**Kick-off memo: water-driven excavator arm kit**

An online brand of science toys wants a tabletop excavator arm that a child of eight or over builds at home and then works by pushing water through syringes. It should show how hydraulics trade force for travel. Plan for 20,000 kits a year.

What it has to do:
- Scoop dry rice or beads from the table up to 50 mm in front of its base, carry 20 g, and tip it into a cup 70 mm tall standing there.
- Be worked by one child with two hands. No movement may need more than 20 mm of thumb travel from end to end, and each should run at about 40 degrees a second.
- Work with a thumb push of 10 N, and take a child's hardest push of 30 N. An adult may push with 80 N while the arm is blocked; nothing should leak or bend for good.
- Stand free, with no clamp. The base may take up 150 × 120 mm of desk, and the arm must stay under 260 mm high in every position, to fit a shelf.

What it has to survive:
- It ships unbuilt in a small, flat box by parcel post. No rigid piece may be longer than 160 mm, and the dry kit may weigh 120 g at most.
- Kits like this come back when pieces arrive snapped, when water leaks, or when something drops off in play. Nothing may work loose by itself, yet the child must be able to open it again to clear air from the water.
- It is used indoors and will get splashed.
- A screwdriver and scissors are the only tools a buyer can be expected to own. No liquid glue.

Our own laser-cutting workshop makes it. We have no moulds or dies of our own, and nobody to finish or pre-assemble pieces by hand.

The designer's answer:

**1. Two hands, so two movements**

Digging, lifting and tipping out need a boom that rises and a dipper that curls. Each gets one hand syringe. A jointed bucket or a turning base would need a third, and the child has no third hand. So the bucket is fixed to the dipper and empties when the dipper opens, and the base stands still.

Two cases size the rest: 20 g carried at long reach, and 80 N on a syringe while somebody holds the arm.

**2. A big syringe drives a small one**

The boom's ram travels 45 mm and the dipper's 37 mm. With equal syringes the thumb would travel just as far, against a limit of 20 mm. A 10 ml syringe (bore 14.5 mm) driving a 3 ml one (bore 8.7 mm) gives (14.5 / 8.7)² = 2.78 times the travel. The thumb then moves 16 mm and 13 mm. The price is force: 10 N of thumb leaves 3.6 N at the ram.

**3. Post and boom sized by the cup and the table**

- The boom's pivot is 96.5 mm above the table, the boom is 120 mm between pivots, and the teeth are about 107 mm from the elbow.
- With the boom near level and the dipper open to 148°, the bucket meets the table with its teeth about 163 mm ahead of the post. The corners of its sides touch first and hold the teeth about 1 mm up. The base ends at 98 mm, so the teeth work up to about 65 mm in front of it.
- With the boom up at 57°, the elbow is 96.5 + 120 × sin 57° = 197 mm high. The bucket's outermost point swings on 115 mm, so it clears the table by 82 mm and passes over the cup.

**4. The dipper's ram shares the boom's pivot**

If the upper ram were pinned elsewhere on the post, lifting the boom would also change the elbow's angle. On the boom's own rod it swings with the boom, and the elbow stays as set. It also saves a rod.

| Axis | Lever over the travel | Torque at 10 N of thumb | Needed, before friction |
|---|---|---|---|
| Boom | 23 to 51 mm | 0.08 to 0.18 N·m | 0.067 N·m |
| Dipper | 15 to 24 mm | 0.055 to 0.087 N·m | 0.039 N·m |

The need is 20 g of load and 17 g of dipper and bucket, taken at 185 mm from the boom's pivot and 107 mm from the elbow. The boom and the upper ram add about 0.01 N·m when the boom is level, where its lever is near 49 mm. Little is left at the top of the boom's travel for seal friction.

**5. Flat plates that hold round syringes**

Each ram's barrel lies between two L-shaped cradle sides. Its finger flange sits in a slot in each, and a cable tie holds them shut. Two slotted plates clamp the plunger's thumb disc. Both joints carry push and pull.

The cradle's pivot sits 13.5 mm beside the syringe's axis. A pivot in line behind the nozzle would load the plunger straight, but the hose would have to bend round the rod. I keep the straight hose, but the offset bends the plunger too far at 80 N, so it must shrink before release.

The plates nest outward from the 10.8 mm barrel:
- two cradle sides make 15.8 mm, inside a post gap of 16.4 mm;
- the boom strips run outside the post, 22 mm apart.

Every pivot is therefore the same 2 × 40 mm steel rod with a push-on ring at each end. The worst rod is the one where the ram meets the boom. At 80 N each half carries 14.4 N on a 10.6 mm lever, which is 152 N·mm / 0.785 mm³ = 194 MPa. The wire must be ordered with a yield strength above that.

**6. Plywood, with screws in slits**

All 25 flat pieces are 2.5 mm basswood plywood. They hold about 95 cm³, or 48 g at 0.5 g/cm³. Acrylic of the same thickness would weigh 113 g, and with 41 g of bought parts it would break the 120 g limit.

The pieces meet by tabs in slots. Where a joint must hold, the tab has a 1.7 mm slit, and a 2.3 × 6 mm screw cuts its thread into both cheeks. The tab ends 0.2 mm below the far face, so the washer head pulls the joint tight. A captive nut in a T-slot would also hold, but adds a loose piece to every screw.

**7. A bucket that doesn't drop off**

The bucket's top wall slides into forks at the dipper's end. A plain fork holds by friction alone and loosens as wood dries. Here a bridge crosses each fork, and a 0.7 mm barb on the wall snaps in behind it. Spreading the dipper's sides frees it.

**8. Staying upright**

The base is 135 × 100 mm with the post 37 mm from its rear edge, so 98 mm lies ahead. With the post in the middle only 67.5 mm would. The front foam pads are flush with the edge, so the whole length counts.

**9. Keeping the water in**

At 80 N the pressure is 80 N / 165 mm² = 4.8 bar. On a 4 mm nozzle tip that pushes the hose off with about 6 N. A soft PVC hose of 3 × 5 mm stretched over the taper should hold about 15 N, still to be tested. At the ram, the cradle's cross piece also squeezes the hose onto its nozzle.

**Making**
- Laser: all wooden pieces, left bare. They ship still hanging in their sheets by small bridges, which protects them in the post. The forks have only 0.1 mm of play and are cut to each batch's measured thickness. Whether our lasers have the hours for 20,000 kits a year has still to be worked out from the cutting length.
- Bought: two 10 ml and two 3 ml Luer-slip syringes, two hoses, five rods, ten rings, 14 screws, four cable ties (two of them spare), four foam pads.
- There is no wiring. The hoses leave the cradles to the rear and hang free to the table.

**Assembly**
1. Stand the post plates in the base, drive four screws from below, and stick on the pads. The pads are 3 mm thick and the screw heads 1.9 mm.
2. Fill each hose from a hand syringe holding 8 ml of water. Slip on the cross piece, push in the emptied ram, and draw the cross piece up the taper. This is done on the bench because the dipper's ram can't empty fully once pinned.
3. Add the cradle sides, the tie and the plunger clamp.
4. Screw the dipper and the bucket together.
5. Pin the lower ram to the post, then the boom and the upper ram to the post's top, then the lower ram's clamp to the boom. Pin the dipper to the boom, and the upper ram's clamp to the dipper. Each rod gets its far ring first, as a head.
6. Snap on the bucket.

For service, the rings pull off, the hoses pull off the hand syringes and the screws come out. Freeing a hose from its ram means cutting the cradle's tie, so the kit holds a spare one for each ram.

**Check against the brief**
- Dig 50 mm ahead of the base: the reach is met, about 65 mm. Scooping is to be tested, because the bucket's sides keep the teeth 1 mm or more off a bare table. If grains slip under, the sides must be cut back.
- Carry 20 g standing free: to be tested. I estimate that it tips at over 30 g wherever the bucket is upright enough to carry. At full reach it tips at 21 g, or 17 g without the filled hoses hanging behind. The bucket holds about 60 ml, near 48 g of rice, but a brimful stays in only while the mouth is within about 40° of level. With the boom level, that load lies at most 31 mm ahead of the base's edge. The arm's own 67 g (90 g less the hand syringes and hoses) lies about 37 mm behind it, so it tips at 67 × 37 / 31 = 80 g. Opened further, the bucket spills; the test must show that it does so before the arm tips. Otherwise the base must grow forward, for which the brief leaves 15 mm.
- Clear a 70 mm cup: met, 82 mm. Clean pouring is to be tested.
- Thumb travel of 20 mm: met, 16 and 13 mm.
- 40 degrees a second: to be tested. The boom's ram then asks for about 2 ml a second through the nozzles' 2 mm bore.
- Work at 10 N: to be tested, because of seal friction. Should it fall short, the rams must be wider, at the cost of some of the 4 mm of thumb travel to spare.
- Take 30 N: to be tested. I estimate 10 MPa in the plunger.
- Take 80 N blocked: missed. I expect a fully extended ram plunger to bend for good from about 65 N. The cradle's pivot must sit nearer to the syringe's axis than 13.5 × 65 / 80 = 11 mm; how near has to be worked out, as it shifts the stops of both movements. If all the dipper's torque passes through the forks, their prongs reach about 26 MPa, and the post's rear screws are pulled with about 37 N each; both are to be tested.
- Base within 150 × 120 mm: met, 135 × 100 mm.
- Height under 260 mm: met, about 240 mm at most, with the boom up and the dipper open.
- Longest piece 160 mm: met, 137 mm. The sheets that hold the pieces in the box must keep to the same limit.
- Dry mass 120 g: to be worked out. The pieces and bought parts weigh about 90 g, but the sheets' waste ships with them. Beside 41 g of bought parts the sheets may weigh 79 g, so the pieces must fill at least 48 / 79 = 61% of them.
- Parcel post: to be tested.
- Nothing works loose: to be tested.
- Opening it to clear air: to be tested. It can be done at the hand syringes, and the two spare ties let each cradle be opened once as well.
- Screwdriver and scissors, no liquid glue: met. The bucket may need 25 to 65 N to snap on, which some children will find hard. That stays open: a barb that snaps in more easily and still holds has to be worked out before release.
- Splashes: to be tested. Bare plywood swells, and the forks have only 0.1 mm of play; they need more if the bucket jams.

One more limit: with the dipper half curled, the bucket lands on the base before the boom is fully down.

**Still open**

The model that follows doesn't have these changes yet:
- Cradle pivot: holds up release, since an adult's push ruins a ram.
- Bucket barb: holds up release, since some children will find the bucket hard to snap on.

The sheet layout must be weighed before the first kits are posted.

design.py (build123d, millimetres) builds the pieces and their assembly, and ends with product, the parts list, where each made piece names the folder of its shop programs. Its other words: bodies: what moves as one, the first standing still; joins: how the copies of a body hold; joints: a tree, each at 0 in the pose drawn; holds_by: the pair that keeps a setting, or hand, or load; flexible: thin and springy; stops: copies that meet at the end of a range; loops: pins that close a linkage; couples: gears, screws, belts and cables; cables: drawn only; order: each copy with the way it comes from, and how far; show: about six seconds of the product at work; beside: lies by the product; tube: a soft hose that may be pinched shut; slings: cloth or cord fast to two bodies; carries: the load of its use; yearly: how many are made in a year; spec: the ratings, loads, sizes and flows of such a product; drives: what moves each axis; tools: tool points with their payload.

FILE: design.py
"""Hydraulic excavator arm kit: laser-cut plywood, two water circuits of syringes."""

from math import asin, atan2, cos, degrees, dist, pi, radians, sin, sqrt
from types import SimpleNamespace

from build123d import *


# Plywood and its joints
PLY = 2.5  # basswood model plywood
PLAY = 0.3  # of a tab in its slot, and of a rod in its hole
SLOT_W = PLY + PLAY
TAB_H = 2.3  # ends under the face, so that a screw's head bears on the slotted plate
TAB_LEAD = 0.4
SCREW_TAB = 8.4  # a tab that is slit for a screw
PLAIN_TAB = 6.6
SLIT_W = 1.7  # a screw cuts its thread into both cheeks of the slit
SLIT_DEPTH = 4  # from the shoulder

# Hardware
ROD_D, ROD_L, ROD_LEAD = 2, 40, 0.35  # ISO 2338
PIVOT_D = ROD_D + PLAY
RING_D, RING_BORE, RING_L, RING_EDGE = 6.5, 1.9, 4, 0.5
END_PLAY = 0.3  # between plates that turn on each other
SCREW_D, SCREW_L, SCREW_PITCH, SCREW_POINT = 2.3, 6, 0.8, 1
WASHER_D, WASHER_T, HEAD_D, HEAD_H = 6, 0.5, 4.4, 1.4
RECESS_L, RECESS_W, RECESS_DEPTH = 2.8, 0.7, 1.1  # cross recess PH1, with straight walls
TIE_W, TIE_T = 2.5, 1
TIE_HEAD_L, TIE_HEAD_W, TIE_HEAD_H = 5, 4.7, 3.6
PAD_W, PAD_T = 12, 3  # square
PAD_FROM_END, PAD_FROM_SIDE = PAD_W / 2, 13  # flush with the base's ends, so that its whole length stands against tipping
HOSE_D = 5
HOSE_BORE = 3  # 1 to 1.5 under the nozzle, which it grips with 5.5 to 7 bar
HOSE_GRIP, HOSE_FLARE = 0.08, 2
HOSE_ON = 9  # how far each end is pushed on
WATER_LINE = 0.02

# Syringes, with the 6% Luer slip nozzle of ISO 80369-7
NOZZLE_D, NOZZLE_L, NOZZLE_TAPER, NOZZLE_BORE = 4, 10, 0.06, 2
CONE = 1.5  # height of the barrel's floor and of the piston's nose
TICK_W, TICK_DEPTH = 0.5, 0.25
GRIP_PITCH, GRIP_RIB, GRIP_DEPTH, GRIP_RIM = 1.5, 0.7, 0.25, 0.8  # ribs on the thumb disc and on the flange's ears
SEAL_WALL, SEAL_CATCH, LIP_SQUEEZE = 1.2, 0.6, 0.35  # the rubber round its stud, and its squeeze in the bore
BEAD_H, BEAD_L, BEAD_AT = 0.25, 1, 3  # keeps the piston in
# Barrel: d, bore, length, floor. Finger flange: across its ears, its sides and an ear's end. Plunger: ribs that taper to a neck under the thumb disc
HAND = SimpleNamespace(ml=10, ticks=50, d=17.3, bore=14.5, length=85, floor=1, flange_l=30, flange_w=20.5, ear_w=12, flange_t=1.8, tick_from=-54,
                       seal_l=7, plunger_l=100, rib_w=13, rib_t=1.2, neck_w=9, neck_l=12, taper_l=16, thumb_d=17.5, thumb_t=1.8)
RAM = SimpleNamespace(ml=3, ticks=30, d=10.8, bore=8.7, length=67, floor=1, flange_l=25, flange_w=14.6, ear_w=6, flange_t=1.6, tick_from=160,
                      seal_l=6, plunger_l=79, rib_w=8, rib_t=0.9, neck_w=5.4, neck_l=3, taper_l=10, thumb_d=13.5, thumb_t=1.3)
TICK_ARC, LONG_TICK_ARC, LONG_TICK_EVERY = 32, 64, 5

# Base
BASE_L, BASE_W, BASE_R = 135, 100, 3
POST_FROM_REAR = 37
DECK = PAD_T + PLY

# Post
POST_FOOT, POST_TOP = 24, 14.5
POST_H, POST_R = 98, 4
POST_GAP = RAM.d + 2 * (PLY + END_PLAY)  # the plates guide the cradles and keep them shut; the dipper has the same gap
POST_TAB = 19
POST_SCREW_PITCH = 12
P1_AHEAD, P1_HEIGHT = 6, 38
P2_HEIGHT = 91

# Boom
BOOM_L, BOOM_W, BOOM_END, BOOM_R = 120, 14.5, 8.5, 5
BOOM_RAM_AT = 92
BOOM_GAP = POST_GAP + 2 * (PLY + END_PLAY)

# Dipper, along it from its pivot
DIPPER_TAIL, DIPPER_END, DIPPER_L, DIPPER_W, DIPPER_R = 24, 8.5, 80.5, 14, 4.5
SPACERS_AT = (16.5, 48)
SPACER_W = 11
FORK_ROOT, FORK_LEAD = 64.5, 0.6
FORK_PLAY = 0.1  # the bucket's top wall slides in; the fork is cut to each batch's measured sheet
FORK_W = PLY + FORK_PLAY
WINDOW_L, BRIDGE_L = 3.5, 2.5  # a bridge across each fork leaves a window at its root

# Bucket: four flat walls, from the top wall round to the lip
BUCKET_GAP = 42
TOP_WALL_L, BACK_WALL_L = 25.4, 19.4
# Two notches in the top wall seat on the forks' bridges and centre the bucket. A barb in each springs the dipper's side outward and snaps into its window
BARB_H, BARB_LAND, BARB_LEAD, BARB_PLAY = 0.7, 0.4, 0.2, 0.2  # a long ramp and a square ledge; spreading the forks frees it
WALL_GAP = 0.6  # from a wall's edge to the corner where two walls' middles meet
WALL_ANGLES = (0, -42, -89, -125)
LIP_L, LIP_SCREW_AT = 34.5, 15
TEETH, TOOTH_H, TOOTH_TIP = 6, 5, 0.8
BUCKET_RIM, BUCKET_R = 3.9, 14  # the side's edge, from the walls' middles
BUCKET_TIP = 32.5  # along the lip
BUCKET_NOSE_L, BUCKET_NOSE_H = 2.5, 5  # the cut corner at the top of the mouth

# Cradle, along the syringe from its pivot
CRADLE_OFFSET = 13.5  # pivot to syringe axis
CRADLE_W, CRADLE_REAR, CRADLE_FRONT = 13, 7, 71.5
CRADLE_FOOT_L, CRADLE_FOOT_END, CRADLE_R, CRADLE_EDGE_R = 12, 7, 3, 1
CRADLE_HEAD_W, CRADLE_HEAD_L, CRADLE_NECK_L = 16, 9, 2
CROSS_AT = -1
FLANGE_AT, FLANGE_SLOT_L = 67.5, 13
COLLAR_D = 5.7  # the cross piece is the hose's ferrule: it squeezes the wall on the nozzle by a fifth
TIE_AT = 58.5

# Plunger clamp, back along the plunger from its pivot
CLAMP_NECK_W, CLAMP_END = 7, 4
CLAMP_W, CLAMP_SHOULDER, CLAMP_L, CLAMP_R = 18, 6, 15, 2
CLAMP_SCREW_AT, THUMB_AT = 7, 11.3
CLAMP_PILOT = 1.8
CLAMP_FLATS = 1.85  # two flats in the pivot hole grip the rod, whose rings then keep the ram in the arm's middle
THUMB_SLOT_L, RIB_SLIT_W = 13.8, 1.4

BOOM_ANGLE, BOOM_RANGE = 39.5, (-9, 57)  # above level: from the ram's piston bottoming to the two cradles meeting
# The teeth land by their flanks on the lower cradle's wooden sides. The dipper's stops move with the boom: right down it curls to 57, right up it opens to 146
ELBOW_ANGLE, ELBOW_RANGE = 77.5, (49, 148)  # between boom and dipper: from the teeth at the lower cradle to the two clamps meeting
BOOM_HAND_AT, BOOM_HAND_YAW, BOOM_HAND_DRAWN = (-22, -128), -4, 31  # where it lies, and how far its plunger is out
DIPPER_HAND_AT, DIPPER_HAND_YAW, DIPPER_HAND_DRAWN = (-19, -86), -6, 36
# How each hose lies: its reach off the ram's nozzle, three Bezier points, its reach off the hand syringe's nozzle
HOSE_CURVES = [(29, [(-103, 0, -8), (-135, -30, 0), (-123, -102, 16)], 59), (40, [(-91, -11, 51), (-126, -28, 29), (-112, -87, 9)], 57)]

# Ratings
PAYLOAD = 0.02  # kg
SPEED = 40  # degrees a second, by hand
# The cradle's offset bends a stalled ram's plunger: 10 MPa at a child's hardest push, and it yields from about 65 N
THUMB_FORCE, THUMB_PEAK, THUMB_FULL = 10, 30, 80  # newtons on a hand plunger: in play, a child's hardest, an adult's hardest
AREA_RATIO = (HAND.bore / RAM.bore) ** 2  # a ram travels so much further than its hand plunger


def step(start, length, angle):
    """The point that lies length from start, toward angle."""
    return (start[0] + length * cos(radians(angle)), start[1] + length * sin(radians(angle)))


def aim(pivot, pin):
    """A cylinder between two pivots: the angle of its axis, and how far along it the clamp's pivot lies."""
    span = dist(pivot, pin)
    return degrees(atan2(pin[1] - pivot[1], pin[0] - pivot[0]) - asin(CRADLE_OFFSET / span)), sqrt(span**2 - CRADLE_OFFSET**2)


# The five pivots (x, z)
DIPPER_ANGLE = BOOM_ANGLE + ELBOW_ANGLE - 180
P1 = (P1_AHEAD, DECK + P1_HEIGHT)
P2 = (0, DECK + P2_HEIGHT)
P3 = step(P2, BOOM_RAM_AT, BOOM_ANGLE)
P4 = step(P2, BOOM_L, BOOM_ANGLE)
P5 = step(P4, -DIPPER_TAIL, DIPPER_ANGLE)
BOOM_RAM_ANGLE, BOOM_RAM_REACH = aim(P1, P3)
DIPPER_RAM_ANGLE, DIPPER_RAM_REACH = aim(P2, P5)
BARREL_AT = FLANGE_AT + RAM.flange_t / 2 - RAM.length

# The bucket's corners, and the middles of its four tabs, in the dipper's frame
CORNERS = [(FORK_ROOT + TOP_WALL_L + WALL_GAP, 0)]
for wall_angle in WALL_ANGLES[1:3]:
    CORNERS.append(step(CORNERS[-1], BACK_WALL_L + 2 * WALL_GAP, wall_angle))
WALL_TABS = [
    (FORK_ROOT + TOP_WALL_L / 2, 0),
    step(CORNERS[0], BACK_WALL_L / 2 + WALL_GAP, WALL_ANGLES[1]),
    step(CORNERS[1], BACK_WALL_L / 2 + WALL_GAP, WALL_ANGLES[2]),
    step(CORNERS[2], LIP_SCREW_AT + WALL_GAP, WALL_ANGLES[3]),
]
TEETH_AT = step(CORNERS[2], LIP_L + WALL_GAP, WALL_ANGLES[3])


def tab(width):
    """A tab on a shoulder that runs along X, pointing to +Y."""
    with BuildSketch() as tongue:
        Rectangle(width, TAB_H, align=(Align.CENTER, Align.MIN))
        chamfer(tongue.vertices().group_by(Axis.Y)[-1], TAB_LEAD)
    return tongue.sketch


def screw_slit():
    """The slit through a tab and on past its shoulder."""
    with BuildSketch() as cut:
        with Locations((0, -SLIT_DEPTH)):
            Rectangle(SLIT_W, SLIT_DEPTH + TAB_H, align=(Align.CENTER, Align.MIN))
    return cut.sketch


def shoulders(gap):
    """Both shoulders of a plate that stands between two sides."""
    return [Pos(0, gap / 2), Pos(0, -gap / 2) * Rot(0, 0, 180)]


def corners_at(sketch, *points):
    return [v for v in sketch.vertices() if any(dist((v.X, v.Y), p) < 0.01 for p in points)]


def make_base():
    with BuildPart() as base:
        with BuildSketch():
            with Locations((BASE_L / 2 - POST_FROM_REAR, 0)):
                RectangleRounded(BASE_L, BASE_W, BASE_R)
            with GridLocations(0, POST_GAP + PLY, 1, 2):
                Rectangle(POST_TAB + PLAY, SLOT_W, mode=Mode.SUBTRACT)
        extrude(amount=PLY)
    return base.part


def make_post_plate():
    tongue, slit = tab(POST_TAB), screw_slit()
    with BuildPart() as plate:
        with BuildSketch() as outline:
            Polygon((-POST_FOOT / 2, 0), (POST_FOOT / 2, 0), (POST_TOP / 2, POST_H), (-POST_TOP / 2, POST_H), align=None)
            fillet(outline.vertices().group_by(Axis.Y)[-1], POST_R)
            add(tongue, rotation=180)
            with GridLocations(POST_SCREW_PITCH, 0, 2, 1):
                add(slit, rotation=180, mode=Mode.SUBTRACT)
            with Locations((P1_AHEAD, P1_HEIGHT), (0, P2_HEIGHT)):
                Circle(PIVOT_D / 2, mode=Mode.SUBTRACT)
        extrude(amount=PLY)
    return plate.part


def make_boom_strip():
    with BuildPart() as strip:
        with BuildSketch():
            with Locations((BOOM_L / 2, 0)):
                RectangleRounded(BOOM_L + 2 * BOOM_END, BOOM_W, BOOM_R)
            with Locations((0, 0), (BOOM_RAM_AT, 0), (BOOM_L, 0)):
                Circle(PIVOT_D / 2, mode=Mode.SUBTRACT)
        extrude(amount=PLY)
    return strip.part


def make_dipper_side():
    top = -DIPPER_TAIL - DIPPER_END
    with BuildPart() as side:
        with BuildSketch() as outline:
            with Locations(((top + DIPPER_L) / 2, 0)):
                RectangleRounded(DIPPER_L - top, DIPPER_W, DIPPER_R)
            with Locations((FORK_ROOT, 0)):
                Rectangle(DIPPER_L - FORK_ROOT, FORK_W, align=(Align.MIN, Align.CENTER), mode=Mode.SUBTRACT)
            chamfer(corners_at(outline, (DIPPER_L, FORK_W / 2), (DIPPER_L, -FORK_W / 2)), FORK_LEAD)
            with Locations((FORK_ROOT + WINDOW_L, 0)):
                Rectangle(BRIDGE_L, FORK_W, align=(Align.MIN, Align.CENTER))
            with Locations((0, 0), (-DIPPER_TAIL, 0)):
                Circle(PIVOT_D / 2, mode=Mode.SUBTRACT)
            with Locations(*[(x, 0) for x in SPACERS_AT]):
                Rectangle(SCREW_TAB + PLAY, SLOT_W, mode=Mode.SUBTRACT)
        extrude(amount=PLY)
    return side.part


def make_dipper_spacer():
    tongue, slit = tab(SCREW_TAB), screw_slit()
    with BuildPart() as spacer:
        with BuildSketch():
            Rectangle(SPACER_W, POST_GAP)
            with Locations(*shoulders(POST_GAP)):
                add(tongue)
                add(slit, mode=Mode.SUBTRACT)
        extrude(amount=PLY)
    return spacer.part


def make_bucket_side():
    # The rim runs parallel to the walls, so each of its corners lies on the bisector of two walls
    rim = [step(corner, BUCKET_RIM / cos(radians(a - b) / 2), (a + b) / 2 + 90) for corner, a, b in zip(CORNERS, WALL_ANGLES, WALL_ANGLES[1:])]
    tip = step(step(CORNERS[2], BUCKET_TIP, WALL_ANGLES[3]), BUCKET_RIM, WALL_ANGLES[3] + 90)
    mouth, nose = (FORK_ROOT, BUCKET_RIM - BUCKET_NOSE_H), (FORK_ROOT + BUCKET_NOSE_L, BUCKET_RIM)
    with BuildPart() as side:
        with BuildSketch() as outline:
            Polygon(mouth, tip, *reversed(rim), nose, align=None)
            fillet(corners_at(outline, *rim), BUCKET_R)
            fillet(corners_at(outline, tip), TOOTH_TIP)
            for at, angle, width in zip(WALL_TABS, WALL_ANGLES, (SCREW_TAB, PLAIN_TAB, PLAIN_TAB, SCREW_TAB)):
                with Locations(at):
                    Rectangle(width + PLAY, SLOT_W, rotation=angle, mode=Mode.SUBTRACT)
        extrude(amount=PLY)
    return side.part


def fork_notch():
    """The notch for one dipper side, with its barb: X in from the top wall's edge, Y outward from that side's inner face."""
    floor, ledge, room = WINDOW_L + BRIDGE_L, WINDOW_L - BARB_PLAY, PLY + BARB_H + PLAY
    with BuildSketch() as cut:
        Polygon((0, -BARB_LEAD), (ledge - BARB_LAND, BARB_H), (ledge, BARB_H), (ledge, -FORK_PLAY), (floor, -FORK_PLAY),
                (floor, room), (TAB_LEAD, room), (0, room + TAB_LEAD), align=None)
    return cut.sketch


def make_bucket_top_wall():
    tongue, slit, notch = tab(SCREW_TAB), screw_slit(), Pos(-TOP_WALL_L / 2, POST_GAP / 2) * fork_notch()
    with BuildPart() as wall:
        with BuildSketch():
            Rectangle(TOP_WALL_L, BUCKET_GAP)
            add(notch, mode=Mode.SUBTRACT)
            mirror(notch, about=Plane.XZ, mode=Mode.SUBTRACT)
            with Locations(*shoulders(BUCKET_GAP)):
                add(tongue)
                add(slit, mode=Mode.SUBTRACT)
        extrude(amount=PLY)
    return wall.part


def make_bucket_back_wall():
    tongue = tab(PLAIN_TAB)
    with BuildPart() as wall:
        with BuildSketch():
            Rectangle(BACK_WALL_L, BUCKET_GAP)
            with Locations(*shoulders(BUCKET_GAP)):
                add(tongue)
        extrude(amount=PLY)
    return wall.part


def make_bucket_lip():
    tongue, slit = tab(SCREW_TAB), screw_slit()
    pitch, root = BUCKET_GAP / TEETH, LIP_L - LIP_SCREW_AT - TOOTH_H
    with BuildPart() as lip:
        with BuildSketch() as outline:
            with Locations((-LIP_SCREW_AT, 0)):
                Rectangle(LIP_L - TOOTH_H, BUCKET_GAP, align=(Align.MIN, Align.CENTER))
            with GridLocations(0, pitch, 1, TEETH):
                Polygon((root, -pitch / 2), (root + TOOTH_H, 0), (root, pitch / 2), align=None)
            fillet(outline.vertices().group_by(Axis.X)[-1], TOOTH_TIP)
            with Locations(*shoulders(BUCKET_GAP)):
                add(tongue)
                add(slit, mode=Mode.SUBTRACT)
        extrude(amount=PLY)
    return lip.part


def make_cradle_side():
    low, high = CRADLE_OFFSET - CRADLE_W / 2, CRADLE_OFFSET + CRADLE_W / 2
    head_low, head_high = CRADLE_OFFSET - CRADLE_HEAD_W / 2, CRADLE_OFFSET + CRADLE_HEAD_W / 2
    foot, head = CRADLE_FOOT_L - CRADLE_REAR, CRADLE_FRONT - CRADLE_HEAD_L
    round_corners = [(-CRADLE_REAR, -CRADLE_FOOT_END), (foot, -CRADLE_FOOT_END), (foot, low)]
    front, rear = [(CRADLE_FRONT, head_low), (CRADLE_FRONT, head_high)], (-CRADLE_REAR, high)
    with BuildPart() as side:
        with BuildSketch() as outline:
            Polygon(*round_corners, (head - CRADLE_NECK_L, low), (head, head_low), *front, (head, head_high), (head - CRADLE_NECK_L, high), rear, align=None)
            fillet(corners_at(outline, *round_corners), CRADLE_R)
            fillet(corners_at(outline, *front, rear), CRADLE_EDGE_R)
            Circle(PIVOT_D / 2, mode=Mode.SUBTRACT)
            with Locations((CROSS_AT, CRADLE_OFFSET)):
                Rectangle(SLOT_W, PLAIN_TAB + PLAY, mode=Mode.SUBTRACT)
            with Locations((FLANGE_AT, CRADLE_OFFSET)):
                Rectangle(RAM.flange_t + PLAY, FLANGE_SLOT_L, mode=Mode.SUBTRACT)
        extrude(amount=PLY)
    return side.part


def make_cradle_cross_piece():
    tongue = tab(PLAIN_TAB)
    with BuildPart() as cross:
        with BuildSketch():
            Rectangle(CRADLE_W, RAM.d)
            with Locations(*shoulders(RAM.d)):
                add(tongue)
            Circle(COLLAR_D / 2, mode=Mode.SUBTRACT)
        extrude(amount=PLY)
    return cross.part


def make_plunger_clamp():
    with BuildPart() as clamp:
        with BuildSketch() as outline:
            with Locations((-CLAMP_L, 0)):
                Rectangle(CLAMP_L - CLAMP_SHOULDER, CLAMP_W, align=(Align.MIN, Align.CENTER))
                Rectangle(CLAMP_L + CLAMP_END, CLAMP_NECK_W, align=(Align.MIN, Align.CENTER))
            fillet([v for v in outline.vertices() if v.X > 0 or abs(v.Y) > CLAMP_NECK_W], CLAMP_R)
            with Locations((-THUMB_AT, 0)):  # a T-slot for the thumb disc and the plunger's cross rib
                Rectangle(RAM.thumb_t + PLAY, THUMB_SLOT_L, mode=Mode.SUBTRACT)
                Rectangle(CLAMP_L - THUMB_AT, RIB_SLIT_W, align=(Align.MAX, Align.CENTER), mode=Mode.SUBTRACT)
            Circle(PIVOT_D / 2, mode=Mode.SUBTRACT)
            with GridLocations(0, CLAMP_FLATS + PLAY, 1, 2):  # the flats lie along the plunger, so that its thrust doesn't crush them
                Rectangle(PIVOT_D, PLAY)
            with Locations((-CLAMP_SCREW_AT, 0)):
                Circle(CLAMP_PILOT / 2, mode=Mode.SUBTRACT)
        extrude(amount=PLY)
    return clamp.part


def grip_ribs(length, width):
    """Ribs along X that cover a face."""
    with BuildSketch() as ribs:
        with GridLocations(0, GRIP_PITCH, 1, round(width / GRIP_PITCH)):
            Rectangle(length, GRIP_RIB)
    return ribs.sketch


def barrel(s):
    """A syringe's barrel along +X from its shoulder: nozzle, bore, bead, ribbed finger flange with its ears along Y, and scale."""
    ribs = grip_ribs(s.flange_l, s.flange_w)
    r, bore, tip = s.d / 2, s.bore / 2, -NOZZLE_L
    root, bead = (NOZZLE_D + NOZZLE_TAPER * NOZZLE_L) / 2, s.length - BEAD_AT
    tick_pitch = 1000 * s.ml / (pi * bore**2) / s.ticks
    with BuildPart() as body:
        with BuildSketch(Plane.YZ.offset(s.length)) as flange:
            Polygon(*[(x * a / 2, x * b / 2) for x in (1, -1) for a, b in ((s.flange_l, -s.ear_w), (s.flange_l, s.ear_w), (s.ear_w / 2, s.flange_w), (-s.ear_w / 2, s.flange_w))], align=None)
            fillet(flange.vertices(), s.ear_w / 3)
            Circle(bore, mode=Mode.SUBTRACT)
        extrude(amount=-s.flange_t)
        with BuildSketch(Plane.YZ.offset(s.length)):
            add(flange.sketch_local)
            offset(amount=-GRIP_RIM)
            Circle(r, mode=Mode.SUBTRACT)
            Rectangle(s.bore, s.flange_w, mode=Mode.SUBTRACT)
            add(ribs, mode=Mode.SUBTRACT)
        extrude(amount=-GRIP_DEPTH, mode=Mode.SUBTRACT)
        with BuildSketch():
            Polygon((tip, NOZZLE_BORE / 2), (s.floor, NOZZLE_BORE / 2), (s.floor + CONE, bore), (bead - BEAD_L, bore), (bead - BEAD_L, bore - BEAD_H), (bead, bore),
                    (s.length, bore), (s.length, r), (CONE, r), (0, root), (tip, NOZZLE_D / 2), align=None)
        revolve(axis=Axis.X)
        for arc, every in ((TICK_ARC, 1), (LONG_TICK_ARC, LONG_TICK_EVERY)):
            with BuildSketch(Plane.XY.rotated((-s.tick_from, 0, 0))):
                with Locations(*[(s.floor + CONE + k * tick_pitch, r) for k in range(0, s.ticks + 1, every)]):
                    Rectangle(TICK_W, 2 * TICK_DEPTH)
            revolve(axis=Axis((0, 0, 0), (-1, 0, 0)), revolution_arc=arc, mode=Mode.SUBTRACT)
    return body.part


def button(s):
    """Half the outline of the stud on which a plunger carries its seal."""
    head, neck = s.bore / 2 - SEAL_WALL, s.bore / 2 - SEAL_WALL - SEAL_CATCH
    return [(s.seal_l / 2, 0), (s.seal_l, 0), (s.seal_l, neck), (s.seal_l * 3 / 4, neck), (s.seal_l * 3 / 4, head), (s.seal_l / 2, head)]


def seal(s):
    """The rubber piston, from its nose along +X: three lips on the bore."""
    r, lip = s.bore / 2 + LIP_SQUEEZE, (s.seal_l - CONE) / 5
    with BuildPart() as piston:
        with BuildSketch():
            Polygon((0, 0), (s.seal_l, 0), (s.seal_l, r), (CONE, r), (0, NOZZLE_BORE / 2), align=None)
            with Locations((CONE + 1.5 * lip, r), (CONE + 3.5 * lip, r)):
                Circle(lip / 2, mode=Mode.SUBTRACT)
            Polygon(*button(s), align=None, mode=Mode.SUBTRACT)
        revolve(axis=Axis.X)
    return piston.part


def plunger(s):
    """The plunger, from the seal's nose along +X: stud, backing disc, four ribs and ribbed thumb disc."""
    thumb, ribs = s.plunger_l - s.thumb_t, grip_ribs(s.thumb_d, s.thumb_d)
    edge = [(s.seal_l, s.rib_w / 2), (thumb - s.neck_l - s.taper_l, s.rib_w / 2), (thumb - s.neck_l, s.neck_w / 2), (thumb, s.neck_w / 2)]
    with BuildPart() as rod:
        with BuildSketch():
            Polygon(*button(s), align=None)
            with Locations((s.seal_l, 0)):
                Rectangle(s.rib_t, (s.bore - BEAD_H) / 2, align=Align.MIN)
            with Locations((thumb, 0)):
                Rectangle(s.thumb_t, s.thumb_d / 2, align=Align.MIN)
        revolve(axis=Axis.X)
        for plane in (Plane.XY, Plane.XZ):
            with BuildSketch(plane):
                Polygon(*[(x, -y) for x, y in edge], *reversed(edge), align=None)
            extrude(amount=s.rib_t / 2, both=True)
        fillet(rod.faces().sort_by(Axis.X)[-1].edges(), s.thumb_t / 3)
        with BuildSketch(Plane.YZ.offset(s.plunger_l)):
            Circle(s.thumb_d / 2 - GRIP_RIM)
            add(ribs, mode=Mode.SUBTRACT)
        extrude(amount=-GRIP_DEPTH, mode=Mode.SUBTRACT)
    return rod.part


def make_hand_barrel():
    return barrel(HAND)


def make_hand_seal():
    return seal(HAND)


def make_hand_plunger():
    return plunger(HAND)


def make_ram_barrel():
    return barrel(RAM)


def make_ram_seal():
    return seal(RAM)


def make_ram_plunger():
    return plunger(RAM)


def hose_poles(n):
    """The Bezier points of a hose's free length, from the ram to the hand syringe."""
    ram, hand = Plane(RAM_BARRELS[n - 1]), Plane(HAND_BARRELS[n - 1])
    off_ram, middle, off_hand = HOSE_CURVES[n - 1]
    start, end = (nozzle.origin - nozzle.x_dir * (NOZZLE_L + HOSE_FLARE) for nozzle in (ram, hand))
    return [start, start - ram.x_dir * off_ram, *map(Vector, middle), end - hand.x_dir * off_hand, end]


def hose(n):
    """A hose as it lies, with its origin just off the ram's nozzle."""
    poles = hose_poles(n)
    inside = [(-NOZZLE_L - HOSE_FLARE, HOSE_BORE / 2), (-NOZZLE_L, (NOZZLE_D - HOSE_GRIP) / 2), (HOSE_ON - NOZZLE_L, (NOZZLE_D + NOZZLE_TAPER * HOSE_ON - HOSE_GRIP) / 2)]
    skin = [(x, sqrt(r**2 + (HOSE_D**2 - HOSE_BORE**2) / 4)) for x, r in reversed(inside)]  # the wall thins as it stretches
    with BuildPart() as tube:
        with BuildLine() as path:
            Bezier(*[p - poles[0] for p in poles])
        with BuildSketch(Plane((0, 0, 0), z_dir=poles[1] - poles[0])):
            Circle(HOSE_D / 2)
            Circle(HOSE_BORE / 2, mode=Mode.SUBTRACT)
        sweep(path=path.line)
        for place in (RAM_BARRELS[n - 1], HAND_BARRELS[n - 1]):
            nozzle = Plane(Pos(-poles[0]) * place)
            with BuildSketch(nozzle):
                Polygon(*inside, *skin, align=None)
            revolve(axis=Axis(nozzle.origin, nozzle.x_dir))
    return tube.part


def make_boom_hose():
    return hose(1)


def make_dipper_hose():
    return hose(2)


def make_pivot_rod():
    with BuildPart() as rod:
        with BuildSketch():
            Circle(ROD_D / 2)
        extrude(amount=ROD_L)
        chamfer(rod.edges().filter_by(GeomType.CIRCLE), ROD_LEAD)
    return rod.part


def make_retaining_ring():
    with BuildPart() as ring:
        with BuildSketch(Plane.XZ) as profile:
            with Locations((RING_BORE / 2, 0)):
                Rectangle((RING_D - RING_BORE) / 2, RING_L, align=Align.MIN)
            fillet(profile.vertices().group_by(Axis.X)[-1], RING_EDGE)
            chamfer(profile.vertices().group_by(Axis.X)[0], ROD_LEAD)
        revolve(axis=Axis.Z)
    return ring.part


def make_screw():
    top = WASHER_T + HEAD_H
    with BuildPart() as screw:
        with BuildSketch(Plane.XZ) as profile:
            Polygon((0, -SCREW_L), (SCREW_D / 4, -SCREW_L), (SCREW_D / 2, SCREW_POINT - SCREW_L), (SCREW_D / 2, 0), (WASHER_D / 2, 0),
                    (WASHER_D / 2, WASHER_T), (HEAD_D / 2, WASHER_T), (HEAD_D / 2, top), (0, top), align=None)
            fillet(corners_at(profile, (HEAD_D / 2, top)), HEAD_H * 3 / 4)
        revolve(axis=Axis.Z)
        with BuildSketch(Plane.XY.offset(top)):
            Rectangle(RECESS_L, RECESS_W)
            Rectangle(RECESS_W, RECESS_L)
        extrude(amount=-RECESS_DEPTH, mode=Mode.SUBTRACT)
    return screw.part


def make_cable_tie():
    """Drawn tight round a cradle, with its tail cut off."""
    across = RAM.d + 2 * PLY
    with BuildPart() as tie:
        with BuildSketch(Plane.YZ):
            RectangleRounded(CRADLE_W + 2 * TIE_T, across + 2 * TIE_T, TIE_T)
            Rectangle(CRADLE_W, across, mode=Mode.SUBTRACT)
        extrude(amount=TIE_W / 2, both=True)
        with BuildSketch(Plane.XY.offset(-across / 2)):
            with Locations((-(TIE_HEAD_W - TIE_W) / 2, 0)):
                RectangleRounded(TIE_HEAD_W, TIE_HEAD_L, TIE_T)
        extrude(amount=-TIE_HEAD_H)
    return tie.part


def make_foot_pad():
    with BuildPart() as pad:
        with BuildSketch():
            Rectangle(PAD_W, PAD_W)
        extrude(amount=PAD_T)
    return pad.part


def link(pivot, angle):
    """A link's frame: X along it, Y in the arm's plane, Z along the pivot toward -y."""
    return Pos(pivot[0], 0, pivot[1]) * Rot(90, 0, 0) * Rot(0, 0, angle)


def pair(frame, gap):
    """The near and the far plate of a link."""
    return [frame * Pos(0, 0, gap / 2), frame * Pos(0, 0, -gap / 2 - PLY)]


def between(frame, at, angle=0):
    """A plate that stands between a link's two sides."""
    return frame * Pos(*at) * Rot(0, 0, angle) * Rot(90, 0, 0) * Pos(0, 0, -PLY / 2)


def outside(frame, at, gap):
    """The near and the far outer face of a link, Z outward."""
    return [frame * Pos(*at) * Rot(turn, 0, 0) * Pos(0, 0, gap / 2 + PLY) for turn in (0, 180)]


def lying(at, yaw):
    """A hand syringe on the table: it rests on its shoulder and on one ear of its flange."""
    run, rise = HAND.length - HAND.flange_t - CONE, (HAND.flange_l - HAND.d) / 2
    return Pos(*at, 0) * Rot(0, 0, yaw) * Rot(0, -degrees(atan2(rise, run)), 0) * Pos(-CONE, 0, HAND.d / 2) * Rot(90, 0, 0)


POST = link((0, DECK), 0)
BOOM = link(P2, BOOM_ANGLE)
DIPPER = link(P4, DIPPER_ANGLE)
CRADLES = [link(P1, BOOM_RAM_ANGLE), link(P2, DIPPER_RAM_ANGLE)]
CLAMPS = [link(P3, BOOM_RAM_ANGLE), link(P5, DIPPER_RAM_ANGLE)]
RAM_BARRELS = [cradle * Pos(BARREL_AT, CRADLE_OFFSET) for cradle in CRADLES]
RAM_PLUNGERS = [clamp * Pos(RAM.thumb_t / 2 - THUMB_AT - RAM.plunger_l, 0) for clamp in CLAMPS]
HAND_BARRELS = [lying(BOOM_HAND_AT, BOOM_HAND_YAW), lying(DIPPER_HAND_AT, DIPPER_HAND_YAW)]
HAND_PLUNGERS = [place * Pos(HAND.floor + drawn, 0) for place, drawn in zip(HAND_BARRELS, (BOOM_HAND_DRAWN, DIPPER_HAND_DRAWN))]
RODS = [(link(P1, 0), POST_GAP), (link(P2, 0), BOOM_GAP), (link(P3, 0), BOOM_GAP), (link(P4, 0), BOOM_GAP), (link(P5, 0), POST_GAP)]
PADS = [Pos(x - POST_FROM_REAR, y * (BASE_W / 2 - PAD_FROM_SIDE), 0) for x in (PAD_FROM_END, BASE_L - PAD_FROM_END) for y in (-1, 1)]
POST_SCREWS = [Pos(x * POST_SCREW_PITCH / 2, y * (POST_GAP + PLY) / 2, PAD_T) * Rot(180, 0, 0) for y in (-1, 1) for x in (-1, 1)]


def xyz(pivot):
    return [pivot[0], 0, pivot[1]]


def point(place, x=0):
    return list((place * Pos(x, 0)).position)


def heading(place, way=1):
    return list(way * Plane(place).x_dir)


def copies(name, *numbers):
    return [f"{name}-{n}" for n in numbers]


def boom_reach(angle):
    return aim(P1, step(P2, BOOM_RAM_AT, angle))[1]


def dipper_reach(elbow):
    return aim(P2, step(P4, -DIPPER_TAIL, BOOM_ANGLE + elbow - 180))[1]


def water(n, axis):
    """The column of water in a circuit: from the ram's piston, through both nozzles and the hose, to the hand piston."""
    ram, hand, curve = RAM_BARRELS[n - 1], HAND_BARRELS[n - 1], Edge.make_bezier(*hose_poles(n))
    return [[f"{axis} ram", point(RAM_PLUNGERS[n - 1]), heading(ram, -1)],
            *[[f"{axis} cradle", point(ram, x), heading(ram, -1)] for x in (0, -NOZZLE_L)],
            *[["frame", list(curve @ (k / 12)), list(curve % (k / 12))] for k in range(2, 12)],
            *[["frame", point(hand, x), heading(hand)] for x in (-NOZZLE_L, 0)],
            [f"{axis} hand plunger", point(HAND_PLUNGERS[n - 1]), heading(hand)]]


def torque(n, thumb):
    """What a push on a hand plunger gives at its axis, in N m."""
    return round(thumb / AREA_RATIO * LEVERS[n - 1] / 1000, 2)


def circuit_steps(n, axis):
    """A whole circuit is filled and closed on the bench, where the ram's piston can be pushed right home."""
    return {"group": f"{axis} circuit", "steps": [
        {"put": [f"{axis.title()} hose-1"]},
        # The hand syringe goes on with 8 ml of water, and is pushed until the hose is full
        {"put": [f"Hand barrel-{n}", f"Hand seal-{n}", f"Hand plunger-{n}"], "from": heading(HAND_BARRELS[n - 1]), "travel": 15},
        # The cross piece slips loosely over the hose. The emptied ram is pushed in, and the cross piece drawn up the taper
        {"put": [f"Cradle cross piece-{n}"], "from": heading(CRADLES[n - 1]), "travel": 10},
        {"put": [f"Ram barrel-{n}", f"Ram seal-{n}", f"Ram plunger-{n}"], "from": heading(CRADLES[n - 1]), "travel": 15},
        {"put": [f"Cradle side-{2 * n}"], "from": FAR, "travel": 10},
        {"put": [f"Cradle side-{2 * n - 1}"], "from": NEAR, "travel": 10},
        {"put": [f"Cable tie-{n}"], "in_place": "tied"},
        {"put": [f"Plunger clamp-{2 * n - 1}"], "from": NEAR, "travel": 10},
        {"put": [f"Plunger clamp-{2 * n}"], "from": FAR, "travel": 10},
        {"put": [f"Screw-{4 + n}"], "from": FAR, "travel": 10}]}


def pin_steps(n, far=(), near=()):
    """A rod gets its far ring first, as a head. One hand pushes it in with the far plates on it, while the other holds the loose link; the near plates and ring follow."""
    return [{"group": f"pin {n}", "steps": [
                {"put": [f"Pivot rod-{n}"]},
                {"put": [f"Retaining ring-{2 * n}"], "from": FAR, "travel": 15},
                *[{"put": [plate], "from": NEAR, "travel": ROD_L} for plate in far]]},
            {"put": [f"@pin {n}"], "from": FAR, "travel": ROD_L},
            *[{"put": [piece], "from": NEAR, "travel": 15} for piece in (*near, f"Retaining ring-{2 * n - 1}")]]


UP, DOWN, NEAR, FAR = [0, 0, 1], [0, 0, -1], [0, -1, 0], [0, 1, 0]
PITCH = NEAR
CIRCUITS = [(1, "boom"), (2, "dipper")]
CLAMP_RODS = (3, 5)
RAM_RANGES = [[boom_reach(a) - BOOM_RAM_REACH for a in BOOM_RANGE], [dipper_reach(a) - DIPPER_RAM_REACH for a in reversed(ELBOW_RANGE)]]
LEVERS = [(boom_reach(BOOM_ANGLE + 1) - BOOM_RAM_REACH) / radians(1), (dipper_reach(ELBOW_ANGLE - 1) - DIPPER_RAM_REACH) / radians(1)]
WOODEN = ["Base", "Post plate", "Boom strip", "Dipper side", "Dipper spacer", "Bucket side", "Bucket top wall", "Bucket back wall", "Bucket lip", "Cradle side", "Cradle cross piece", "Plunger clamp"]
HAND_SYRINGE, RAM_SYRINGE = "syringe 10 ml, Luer slip (hydraulic master cylinder)", "syringe 3 ml, Luer slip (hydraulic cylinder)"

if __name__ == "__main__":
    post_plate, boom_strip, dipper_side, dipper_spacer = make_post_plate(), make_boom_strip(), make_dipper_side(), make_dipper_spacer()
    bucket_side, back_wall = make_bucket_side(), make_bucket_back_wall()
    cradle_side, cross_piece, plunger_clamp = make_cradle_side(), make_cradle_cross_piece(), make_plunger_clamp()
    ram_barrel, ram_seal, ram_plunger = make_ram_barrel(), make_ram_seal(), make_ram_plunger()
    hand_barrel, hand_seal, hand_plunger = make_hand_barrel(), make_hand_seal(), make_hand_plunger()
    rod, ring, screw, tie, pad = make_pivot_rod(), make_retaining_ring(), make_screw(), make_cable_tie(), make_foot_pad()
    assembly = Compound(children=[
        Pos(0, 0, PAD_T) * make_base(),  # Base-1
        *[place * pad for place in PADS],  # Foot pad
        *[place * post_plate for place in pair(POST, POST_GAP)],  # Post plate
        *[place * boom_strip for place in pair(BOOM, BOOM_GAP)],  # Boom strip
        *[place * dipper_side for place in pair(DIPPER, POST_GAP)],  # Dipper side
        *[between(DIPPER, (x, 0)) * dipper_spacer for x in SPACERS_AT],  # Dipper spacer
        *[place * bucket_side for place in pair(DIPPER, BUCKET_GAP)],  # Bucket side
        between(DIPPER, WALL_TABS[0], WALL_ANGLES[0]) * make_bucket_top_wall(),  # Bucket top wall-1
        *[between(DIPPER, WALL_TABS[k], WALL_ANGLES[k]) * back_wall for k in (1, 2)],  # Bucket back wall
        between(DIPPER, WALL_TABS[3], WALL_ANGLES[3]) * make_bucket_lip(),  # Bucket lip-1
        *[place * cradle_side for cradle in CRADLES for place in pair(cradle, RAM.d)],  # Cradle side
        *[between(cradle, (CROSS_AT, CRADLE_OFFSET), 90) * cross_piece for cradle in CRADLES],  # Cradle cross piece
        *[place * plunger_clamp for clamp in CLAMPS for place in pair(clamp, RAM.rib_t)],  # Plunger clamp
        *[cradle * Pos(TIE_AT, CRADLE_OFFSET) * tie for cradle in CRADLES],  # Cable tie
        *[place * ram_barrel for place in RAM_BARRELS],  # Ram barrel
        *[place * ram_seal for place in RAM_PLUNGERS],  # Ram seal
        *[place * ram_plunger for place in RAM_PLUNGERS],  # Ram plunger
        *[place * hand_barrel for place in HAND_BARRELS],  # Hand barrel
        *[place * hand_seal for place in HAND_PLUNGERS],  # Hand seal
        *[place * hand_plunger for place in HAND_PLUNGERS],  # Hand plunger
        Pos(hose_poles(1)[0]) * make_boom_hose(),  # Boom hose-1
        Pos(hose_poles(2)[0]) * make_dipper_hose(),  # Dipper hose-1
        *[place * Pos(0, 0, -ROD_L / 2) * rod for place, gap in RODS],  # Pivot rod
        *[end * ring for place, gap in RODS for end in outside(place, (0, 0), gap)],  # Retaining ring
        *[place * screw for place in POST_SCREWS],  # Screw
        *[outside(clamp, (-CLAMP_SCREW_AT, 0), RAM.rib_t)[1] * screw for clamp in CLAMPS],  # Screw
        *[place * screw for x in SPACERS_AT for place in outside(DIPPER, (x, 0), POST_GAP)],  # Screw
        *[place * screw for k in (0, 3) for place in outside(DIPPER, WALL_TABS[k], BUCKET_GAP)],  # Screw
    ])

product = {
    "name": "Hydraulic syringe excavator arm kit",
    "yearly": 20000,
    "pieces": {
        **{name: {"folder": name.lower().replace(" ", "_"), "material": "plywood", "finish": "plywood"} for name in WOODEN},
        "Hand barrel": {"bought": HAND_SYRINGE, "material": "PP", "finish": "clear", "grams": 4.2},
        "Hand seal": {"bought": HAND_SYRINGE, "material": "rubber", "finish": "black rubber", "grams": 0.8},
        "Hand plunger": {"bought": HAND_SYRINGE, "material": "PP", "finish": "white plastic", "grams": 2.5},
        "Ram barrel": {"bought": RAM_SYRINGE, "material": "PP", "finish": "clear", "grams": 1.8},
        "Ram seal": {"bought": RAM_SYRINGE, "material": "rubber", "finish": "black rubber", "grams": 0.3},
        "Ram plunger": {"bought": RAM_SYRINGE, "material": "PP", "finish": "white plastic", "grams": 0.9},
        "Boom hose": {"bought": "soft PVC hose 3 x 5, 270 long", "material": "TPE", "finish": "#ece9ec plastic", "grams": 4.1, "tube": HOSE_D},
        "Dipper hose": {"bought": "soft PVC hose 3 x 5, 240 long", "material": "TPE", "finish": "#ece9ec plastic", "grams": 3.7, "tube": HOSE_D},
        "Pivot rod": {"bought": "ISO2338 2x40"},  # plated steel wire, cut to length
        "Retaining ring": {"bought": "push-on axle sleeve for 2 mm, polyethylene", "material": "LDPE", "finish": "#ff6a13 plastic", "grams": 0.1},
        "Screw": {"bought": "washer-head tapping screw 2.3 x 6, cross recess", "material": "steel", "finish": "nickel", "grams": 0.35,
                  "threads": [{"male": True, "d": SCREW_D, "pitch": -SCREW_PITCH, "from": [0, 0, 0], "to": [0, 0, -SCREW_L]}]},
        "Cable tie": {"bought": "cable tie 2.5 x 100, nylon, 80 N", "material": "pa66", "finish": "natural white nylon", "grams": 0.3, "flexible": True},
        "Foot pad": {"bought": "self-adhesive foam pad 12 x 12 x 3", "material": "foam", "finish": "black foam", "grams": 0.05},
    },
    "bodies": {
        "frame": ["Base-1"],
        "boom": [*copies("Boom strip", 1, 2), "Pivot rod-4", *copies("Retaining ring", 7, 8)],
        "dipper": [*copies("Dipper side", 1, 2), *copies("Dipper spacer", 1, 2), *copies("Bucket side", 1, 2), "Bucket top wall-1", *copies("Bucket back wall", 1, 2), "Bucket lip-1",
                   *copies("Screw", *range(7, 15))],
        **{f"{axis} cradle": [*copies("Cradle side", 2 * n - 1, 2 * n), f"Cradle cross piece-{n}", f"Cable tie-{n}", f"Ram barrel-{n}"] for n, axis in CIRCUITS},
        **{f"{axis} ram": [*copies("Plunger clamp", 2 * n - 1, 2 * n), f"Screw-{4 + n}", f"Ram plunger-{n}", f"Ram seal-{n}",
                           f"Pivot rod-{rod}", *copies("Retaining ring", 2 * rod - 1, 2 * rod)] for (n, axis), rod in zip(CIRCUITS, CLAMP_RODS)},
        **{f"{axis} hand plunger": [f"Hand plunger-{n}", f"Hand seal-{n}"] for n, axis in CIRCUITS},
    },
    "slings": [[f"{axis.title()} hose-1", "frame", f"{axis} cradle"] for n, axis in CIRCUITS],
    "joins": [
        *[[f"{axis.title()} hose-1", f"{syringe} barrel-{n}", "press"] for n, axis in CIRCUITS for syringe in ("Ram", "Hand")],
        *[[f"{axis.title()} hose-1", f"Cradle cross piece-{n}", "press"] for n, axis in CIRCUITS],
        *[[plate, f"Pivot rod-{rod}", "press"] for (n, axis), rod in zip(CIRCUITS, CLAMP_RODS) for plate in copies("Plunger clamp", 2 * n - 1, 2 * n)],
        *[[pad, "Base-1", "glue"] for pad in copies("Foot pad", 1, 2, 3, 4)],
        *[[f"Retaining ring-{k}", f"Pivot rod-{(k + 1) // 2}", "press"] for k in range(1, 11)],
        *[[side, "Bucket top wall-1", "snap"] for side in copies("Dipper side", 1, 2)],
        *[[f"Cable tie-{(k + 1) // 2}", f"Cradle side-{k}", "tie"] for k in range(1, 5)],
    ],
    "joints": [
        {"name": "boom", "type": "hinge", "on": "frame", "moves": "boom", "at": xyz(P2), "axis": PITCH, "range": [a - BOOM_ANGLE for a in BOOM_RANGE]},
        {"name": "dipper", "type": "hinge", "on": "boom", "moves": "dipper", "at": xyz(P4), "axis": PITCH, "range": [a - ELBOW_ANGLE for a in ELBOW_RANGE]},
        {"name": "boom cradle", "type": "hinge", "on": "frame", "moves": "boom cradle", "at": xyz(P1), "axis": PITCH},
        {"name": "dipper cradle", "type": "hinge", "on": "boom", "moves": "dipper cradle", "at": xyz(P2), "axis": PITCH},
        # The seals' friction holds the empty arm; a full bucket needs a thumb on the hand plunger
        *[{"name": f"{axis} ram", "type": "slide", "on": f"{axis} cradle", "moves": f"{axis} ram", "at": point(RAM_PLUNGERS[n - 1]), "axis": heading(RAM_PLUNGERS[n - 1]),
           "range": RAM_RANGES[n - 1], "holds_by": [f"Ram seal-{n}", f"Ram barrel-{n}"]} for n, axis in CIRCUITS],
        # The water halts a hand plunger when its axis meets a stop, well short of its barrel's floor
        *[{"name": f"{axis} hand plunger", "type": "slide", "on": "frame", "moves": f"{axis} hand plunger", "at": point(HAND_PLUNGERS[n - 1]), "axis": heading(HAND_PLUNGERS[n - 1], -1),
           "range": [x / AREA_RATIO for x in RAM_RANGES[n - 1]], "holds_by": [f"Hand seal-{n}", f"Hand barrel-{n}"]} for n, axis in CIRCUITS],
    ],
    "stops": [
        {"joint": "boom", "at": BOOM_RANGE[1] - BOOM_ANGLE, "between": ["Cradle side-1", "Cradle side-3"]},
        {"joint": "dipper", "at": ELBOW_RANGE[0] - ELBOW_ANGLE, "between": ["Bucket lip-1", "Cradle side-1"]},
        {"joint": "dipper", "at": ELBOW_RANGE[1] - ELBOW_ANGLE, "between": ["Plunger clamp-3", "Plunger clamp-1"]},
    ],
    "loops": [{"between": ["boom ram", "boom"], "at": xyz(P3), "axis": PITCH}, {"between": ["dipper ram", "dipper"], "at": xyz(P5), "axis": PITCH}],
    "couples": [{"follows": f"{axis} hand plunger", "drive": f"{axis} ram", "ratio": 1 / AREA_RATIO, "cable": True} for n, axis in CIRCUITS],
    "drives": [{"joint": axis, "by": [f"Ram barrel-{n}", f"Ram plunger-{n}"], "rated": torque(n, THUMB_FORCE), "peak": torque(n, THUMB_PEAK), "speed": SPEED} for n, axis in CIRCUITS],
    # Standing free, with its filled hoses hanging behind, it tips at 21 g at full reach, and at over 30 g wherever the bucket is upright enough to carry
    "carries": [{"on": ["Bucket back wall-2"], "newtons": PAYLOAD * 9.81}],
    "tools": [{"on": "Bucket lip-1", "at": point(DIPPER * Pos(*TEETH_AT)), "payload_kg": PAYLOAD}],
    # No electrics. Two water circuits, each hand syringe - hose - ram: 0.6 bar at 10 N, 1.8 at 30 N, 4.8 at 80 N
    "cables": [{"d": WATER_LINE, "finish": "clear", "through": water(n, axis)} for n, axis in CIRCUITS],
    "order": [
        {"put": ["Base-1"]},
        {"put": copies("Post plate", 1, 2), "from": UP, "travel": 10},
        {"put": copies("Screw", 1, 2, 3, 4), "from": DOWN, "travel": 10},
        {"put": copies("Foot pad", 1, 2, 3, 4), "from": DOWN, "travel": 10},
        *[circuit_steps(n, axis) for n, axis in CIRCUITS],
        {"group": "dipper", "steps": [
            {"put": ["Dipper side-2"]},
            {"put": copies("Dipper spacer", 1, 2), "from": NEAR, "travel": 10},
            {"put": ["Dipper side-1"], "from": NEAR, "travel": 10},
            {"put": copies("Screw", 7, 9), "from": NEAR, "travel": 10},
            {"put": copies("Screw", 8, 10), "from": FAR, "travel": 10}]},
        {"group": "bucket", "steps": [
            {"put": ["Bucket side-2"]},
            *[{"put": [wall], "from": NEAR, "travel": 55} for wall in ("Bucket top wall-1", *copies("Bucket back wall", 1, 2), "Bucket lip-1")],
            {"put": copies("Screw", 12, 14), "from": FAR, "travel": 10},
            {"put": ["Bucket side-1"], "from": NEAR, "travel": 10},
            {"put": copies("Screw", 11, 13), "from": NEAR, "travel": 10}]},
        {"put": ["@boom circuit"], "from": UP, "travel": 110},
        *pin_steps(1),
        {"put": ["@dipper circuit"], "from": UP, "travel": 60},
        *pin_steps(2, far=["Boom strip-2"], near=["Boom strip-1"]),
        *pin_steps(3),  # a clamp is held in the middle while its rod is pressed through
        {"put": ["@dipper"], "from": heading(BOOM), "travel": 40},
        *pin_steps(4),
        *pin_steps(5),
        {"put": ["@bucket"], "from": heading(DIPPER), "travel": 25},
    ],
    "show": [
        {"move": {"dipper": 60}, "seconds": 1.2},
        {"move": {"boom": -33}, "seconds": 1.2},
        {"move": {"dipper": 0, "boom": -24}, "seconds": 1.2},
        {"move": {"dipper": -20, "boom": 8}, "seconds": 1.2},
        {"move": {"dipper": 50}, "seconds": 1},
        {"move": {"dipper": 0, "boom": 0}, "seconds": 1},
    ],
    "beside": [f"Hand {part}-{n}" for part in ("barrel", "seal", "plunger") for n, axis in CIRCUITS],
    "spec": {
        "grams": 90,
        "size": [None, None, 200],
        "flows": [{"of": "water", "bar": 5, "in": point(HAND_BARRELS[n - 1], 5), "out": point(RAM_BARRELS[n - 1], 5), "bore": 1.5} for n, axis in CIRCUITS],
        "loads": [{"joint": axis, "newton_metres": torque(n, THUMB_FULL)} for n, axis in CIRCUITS],
    },
}
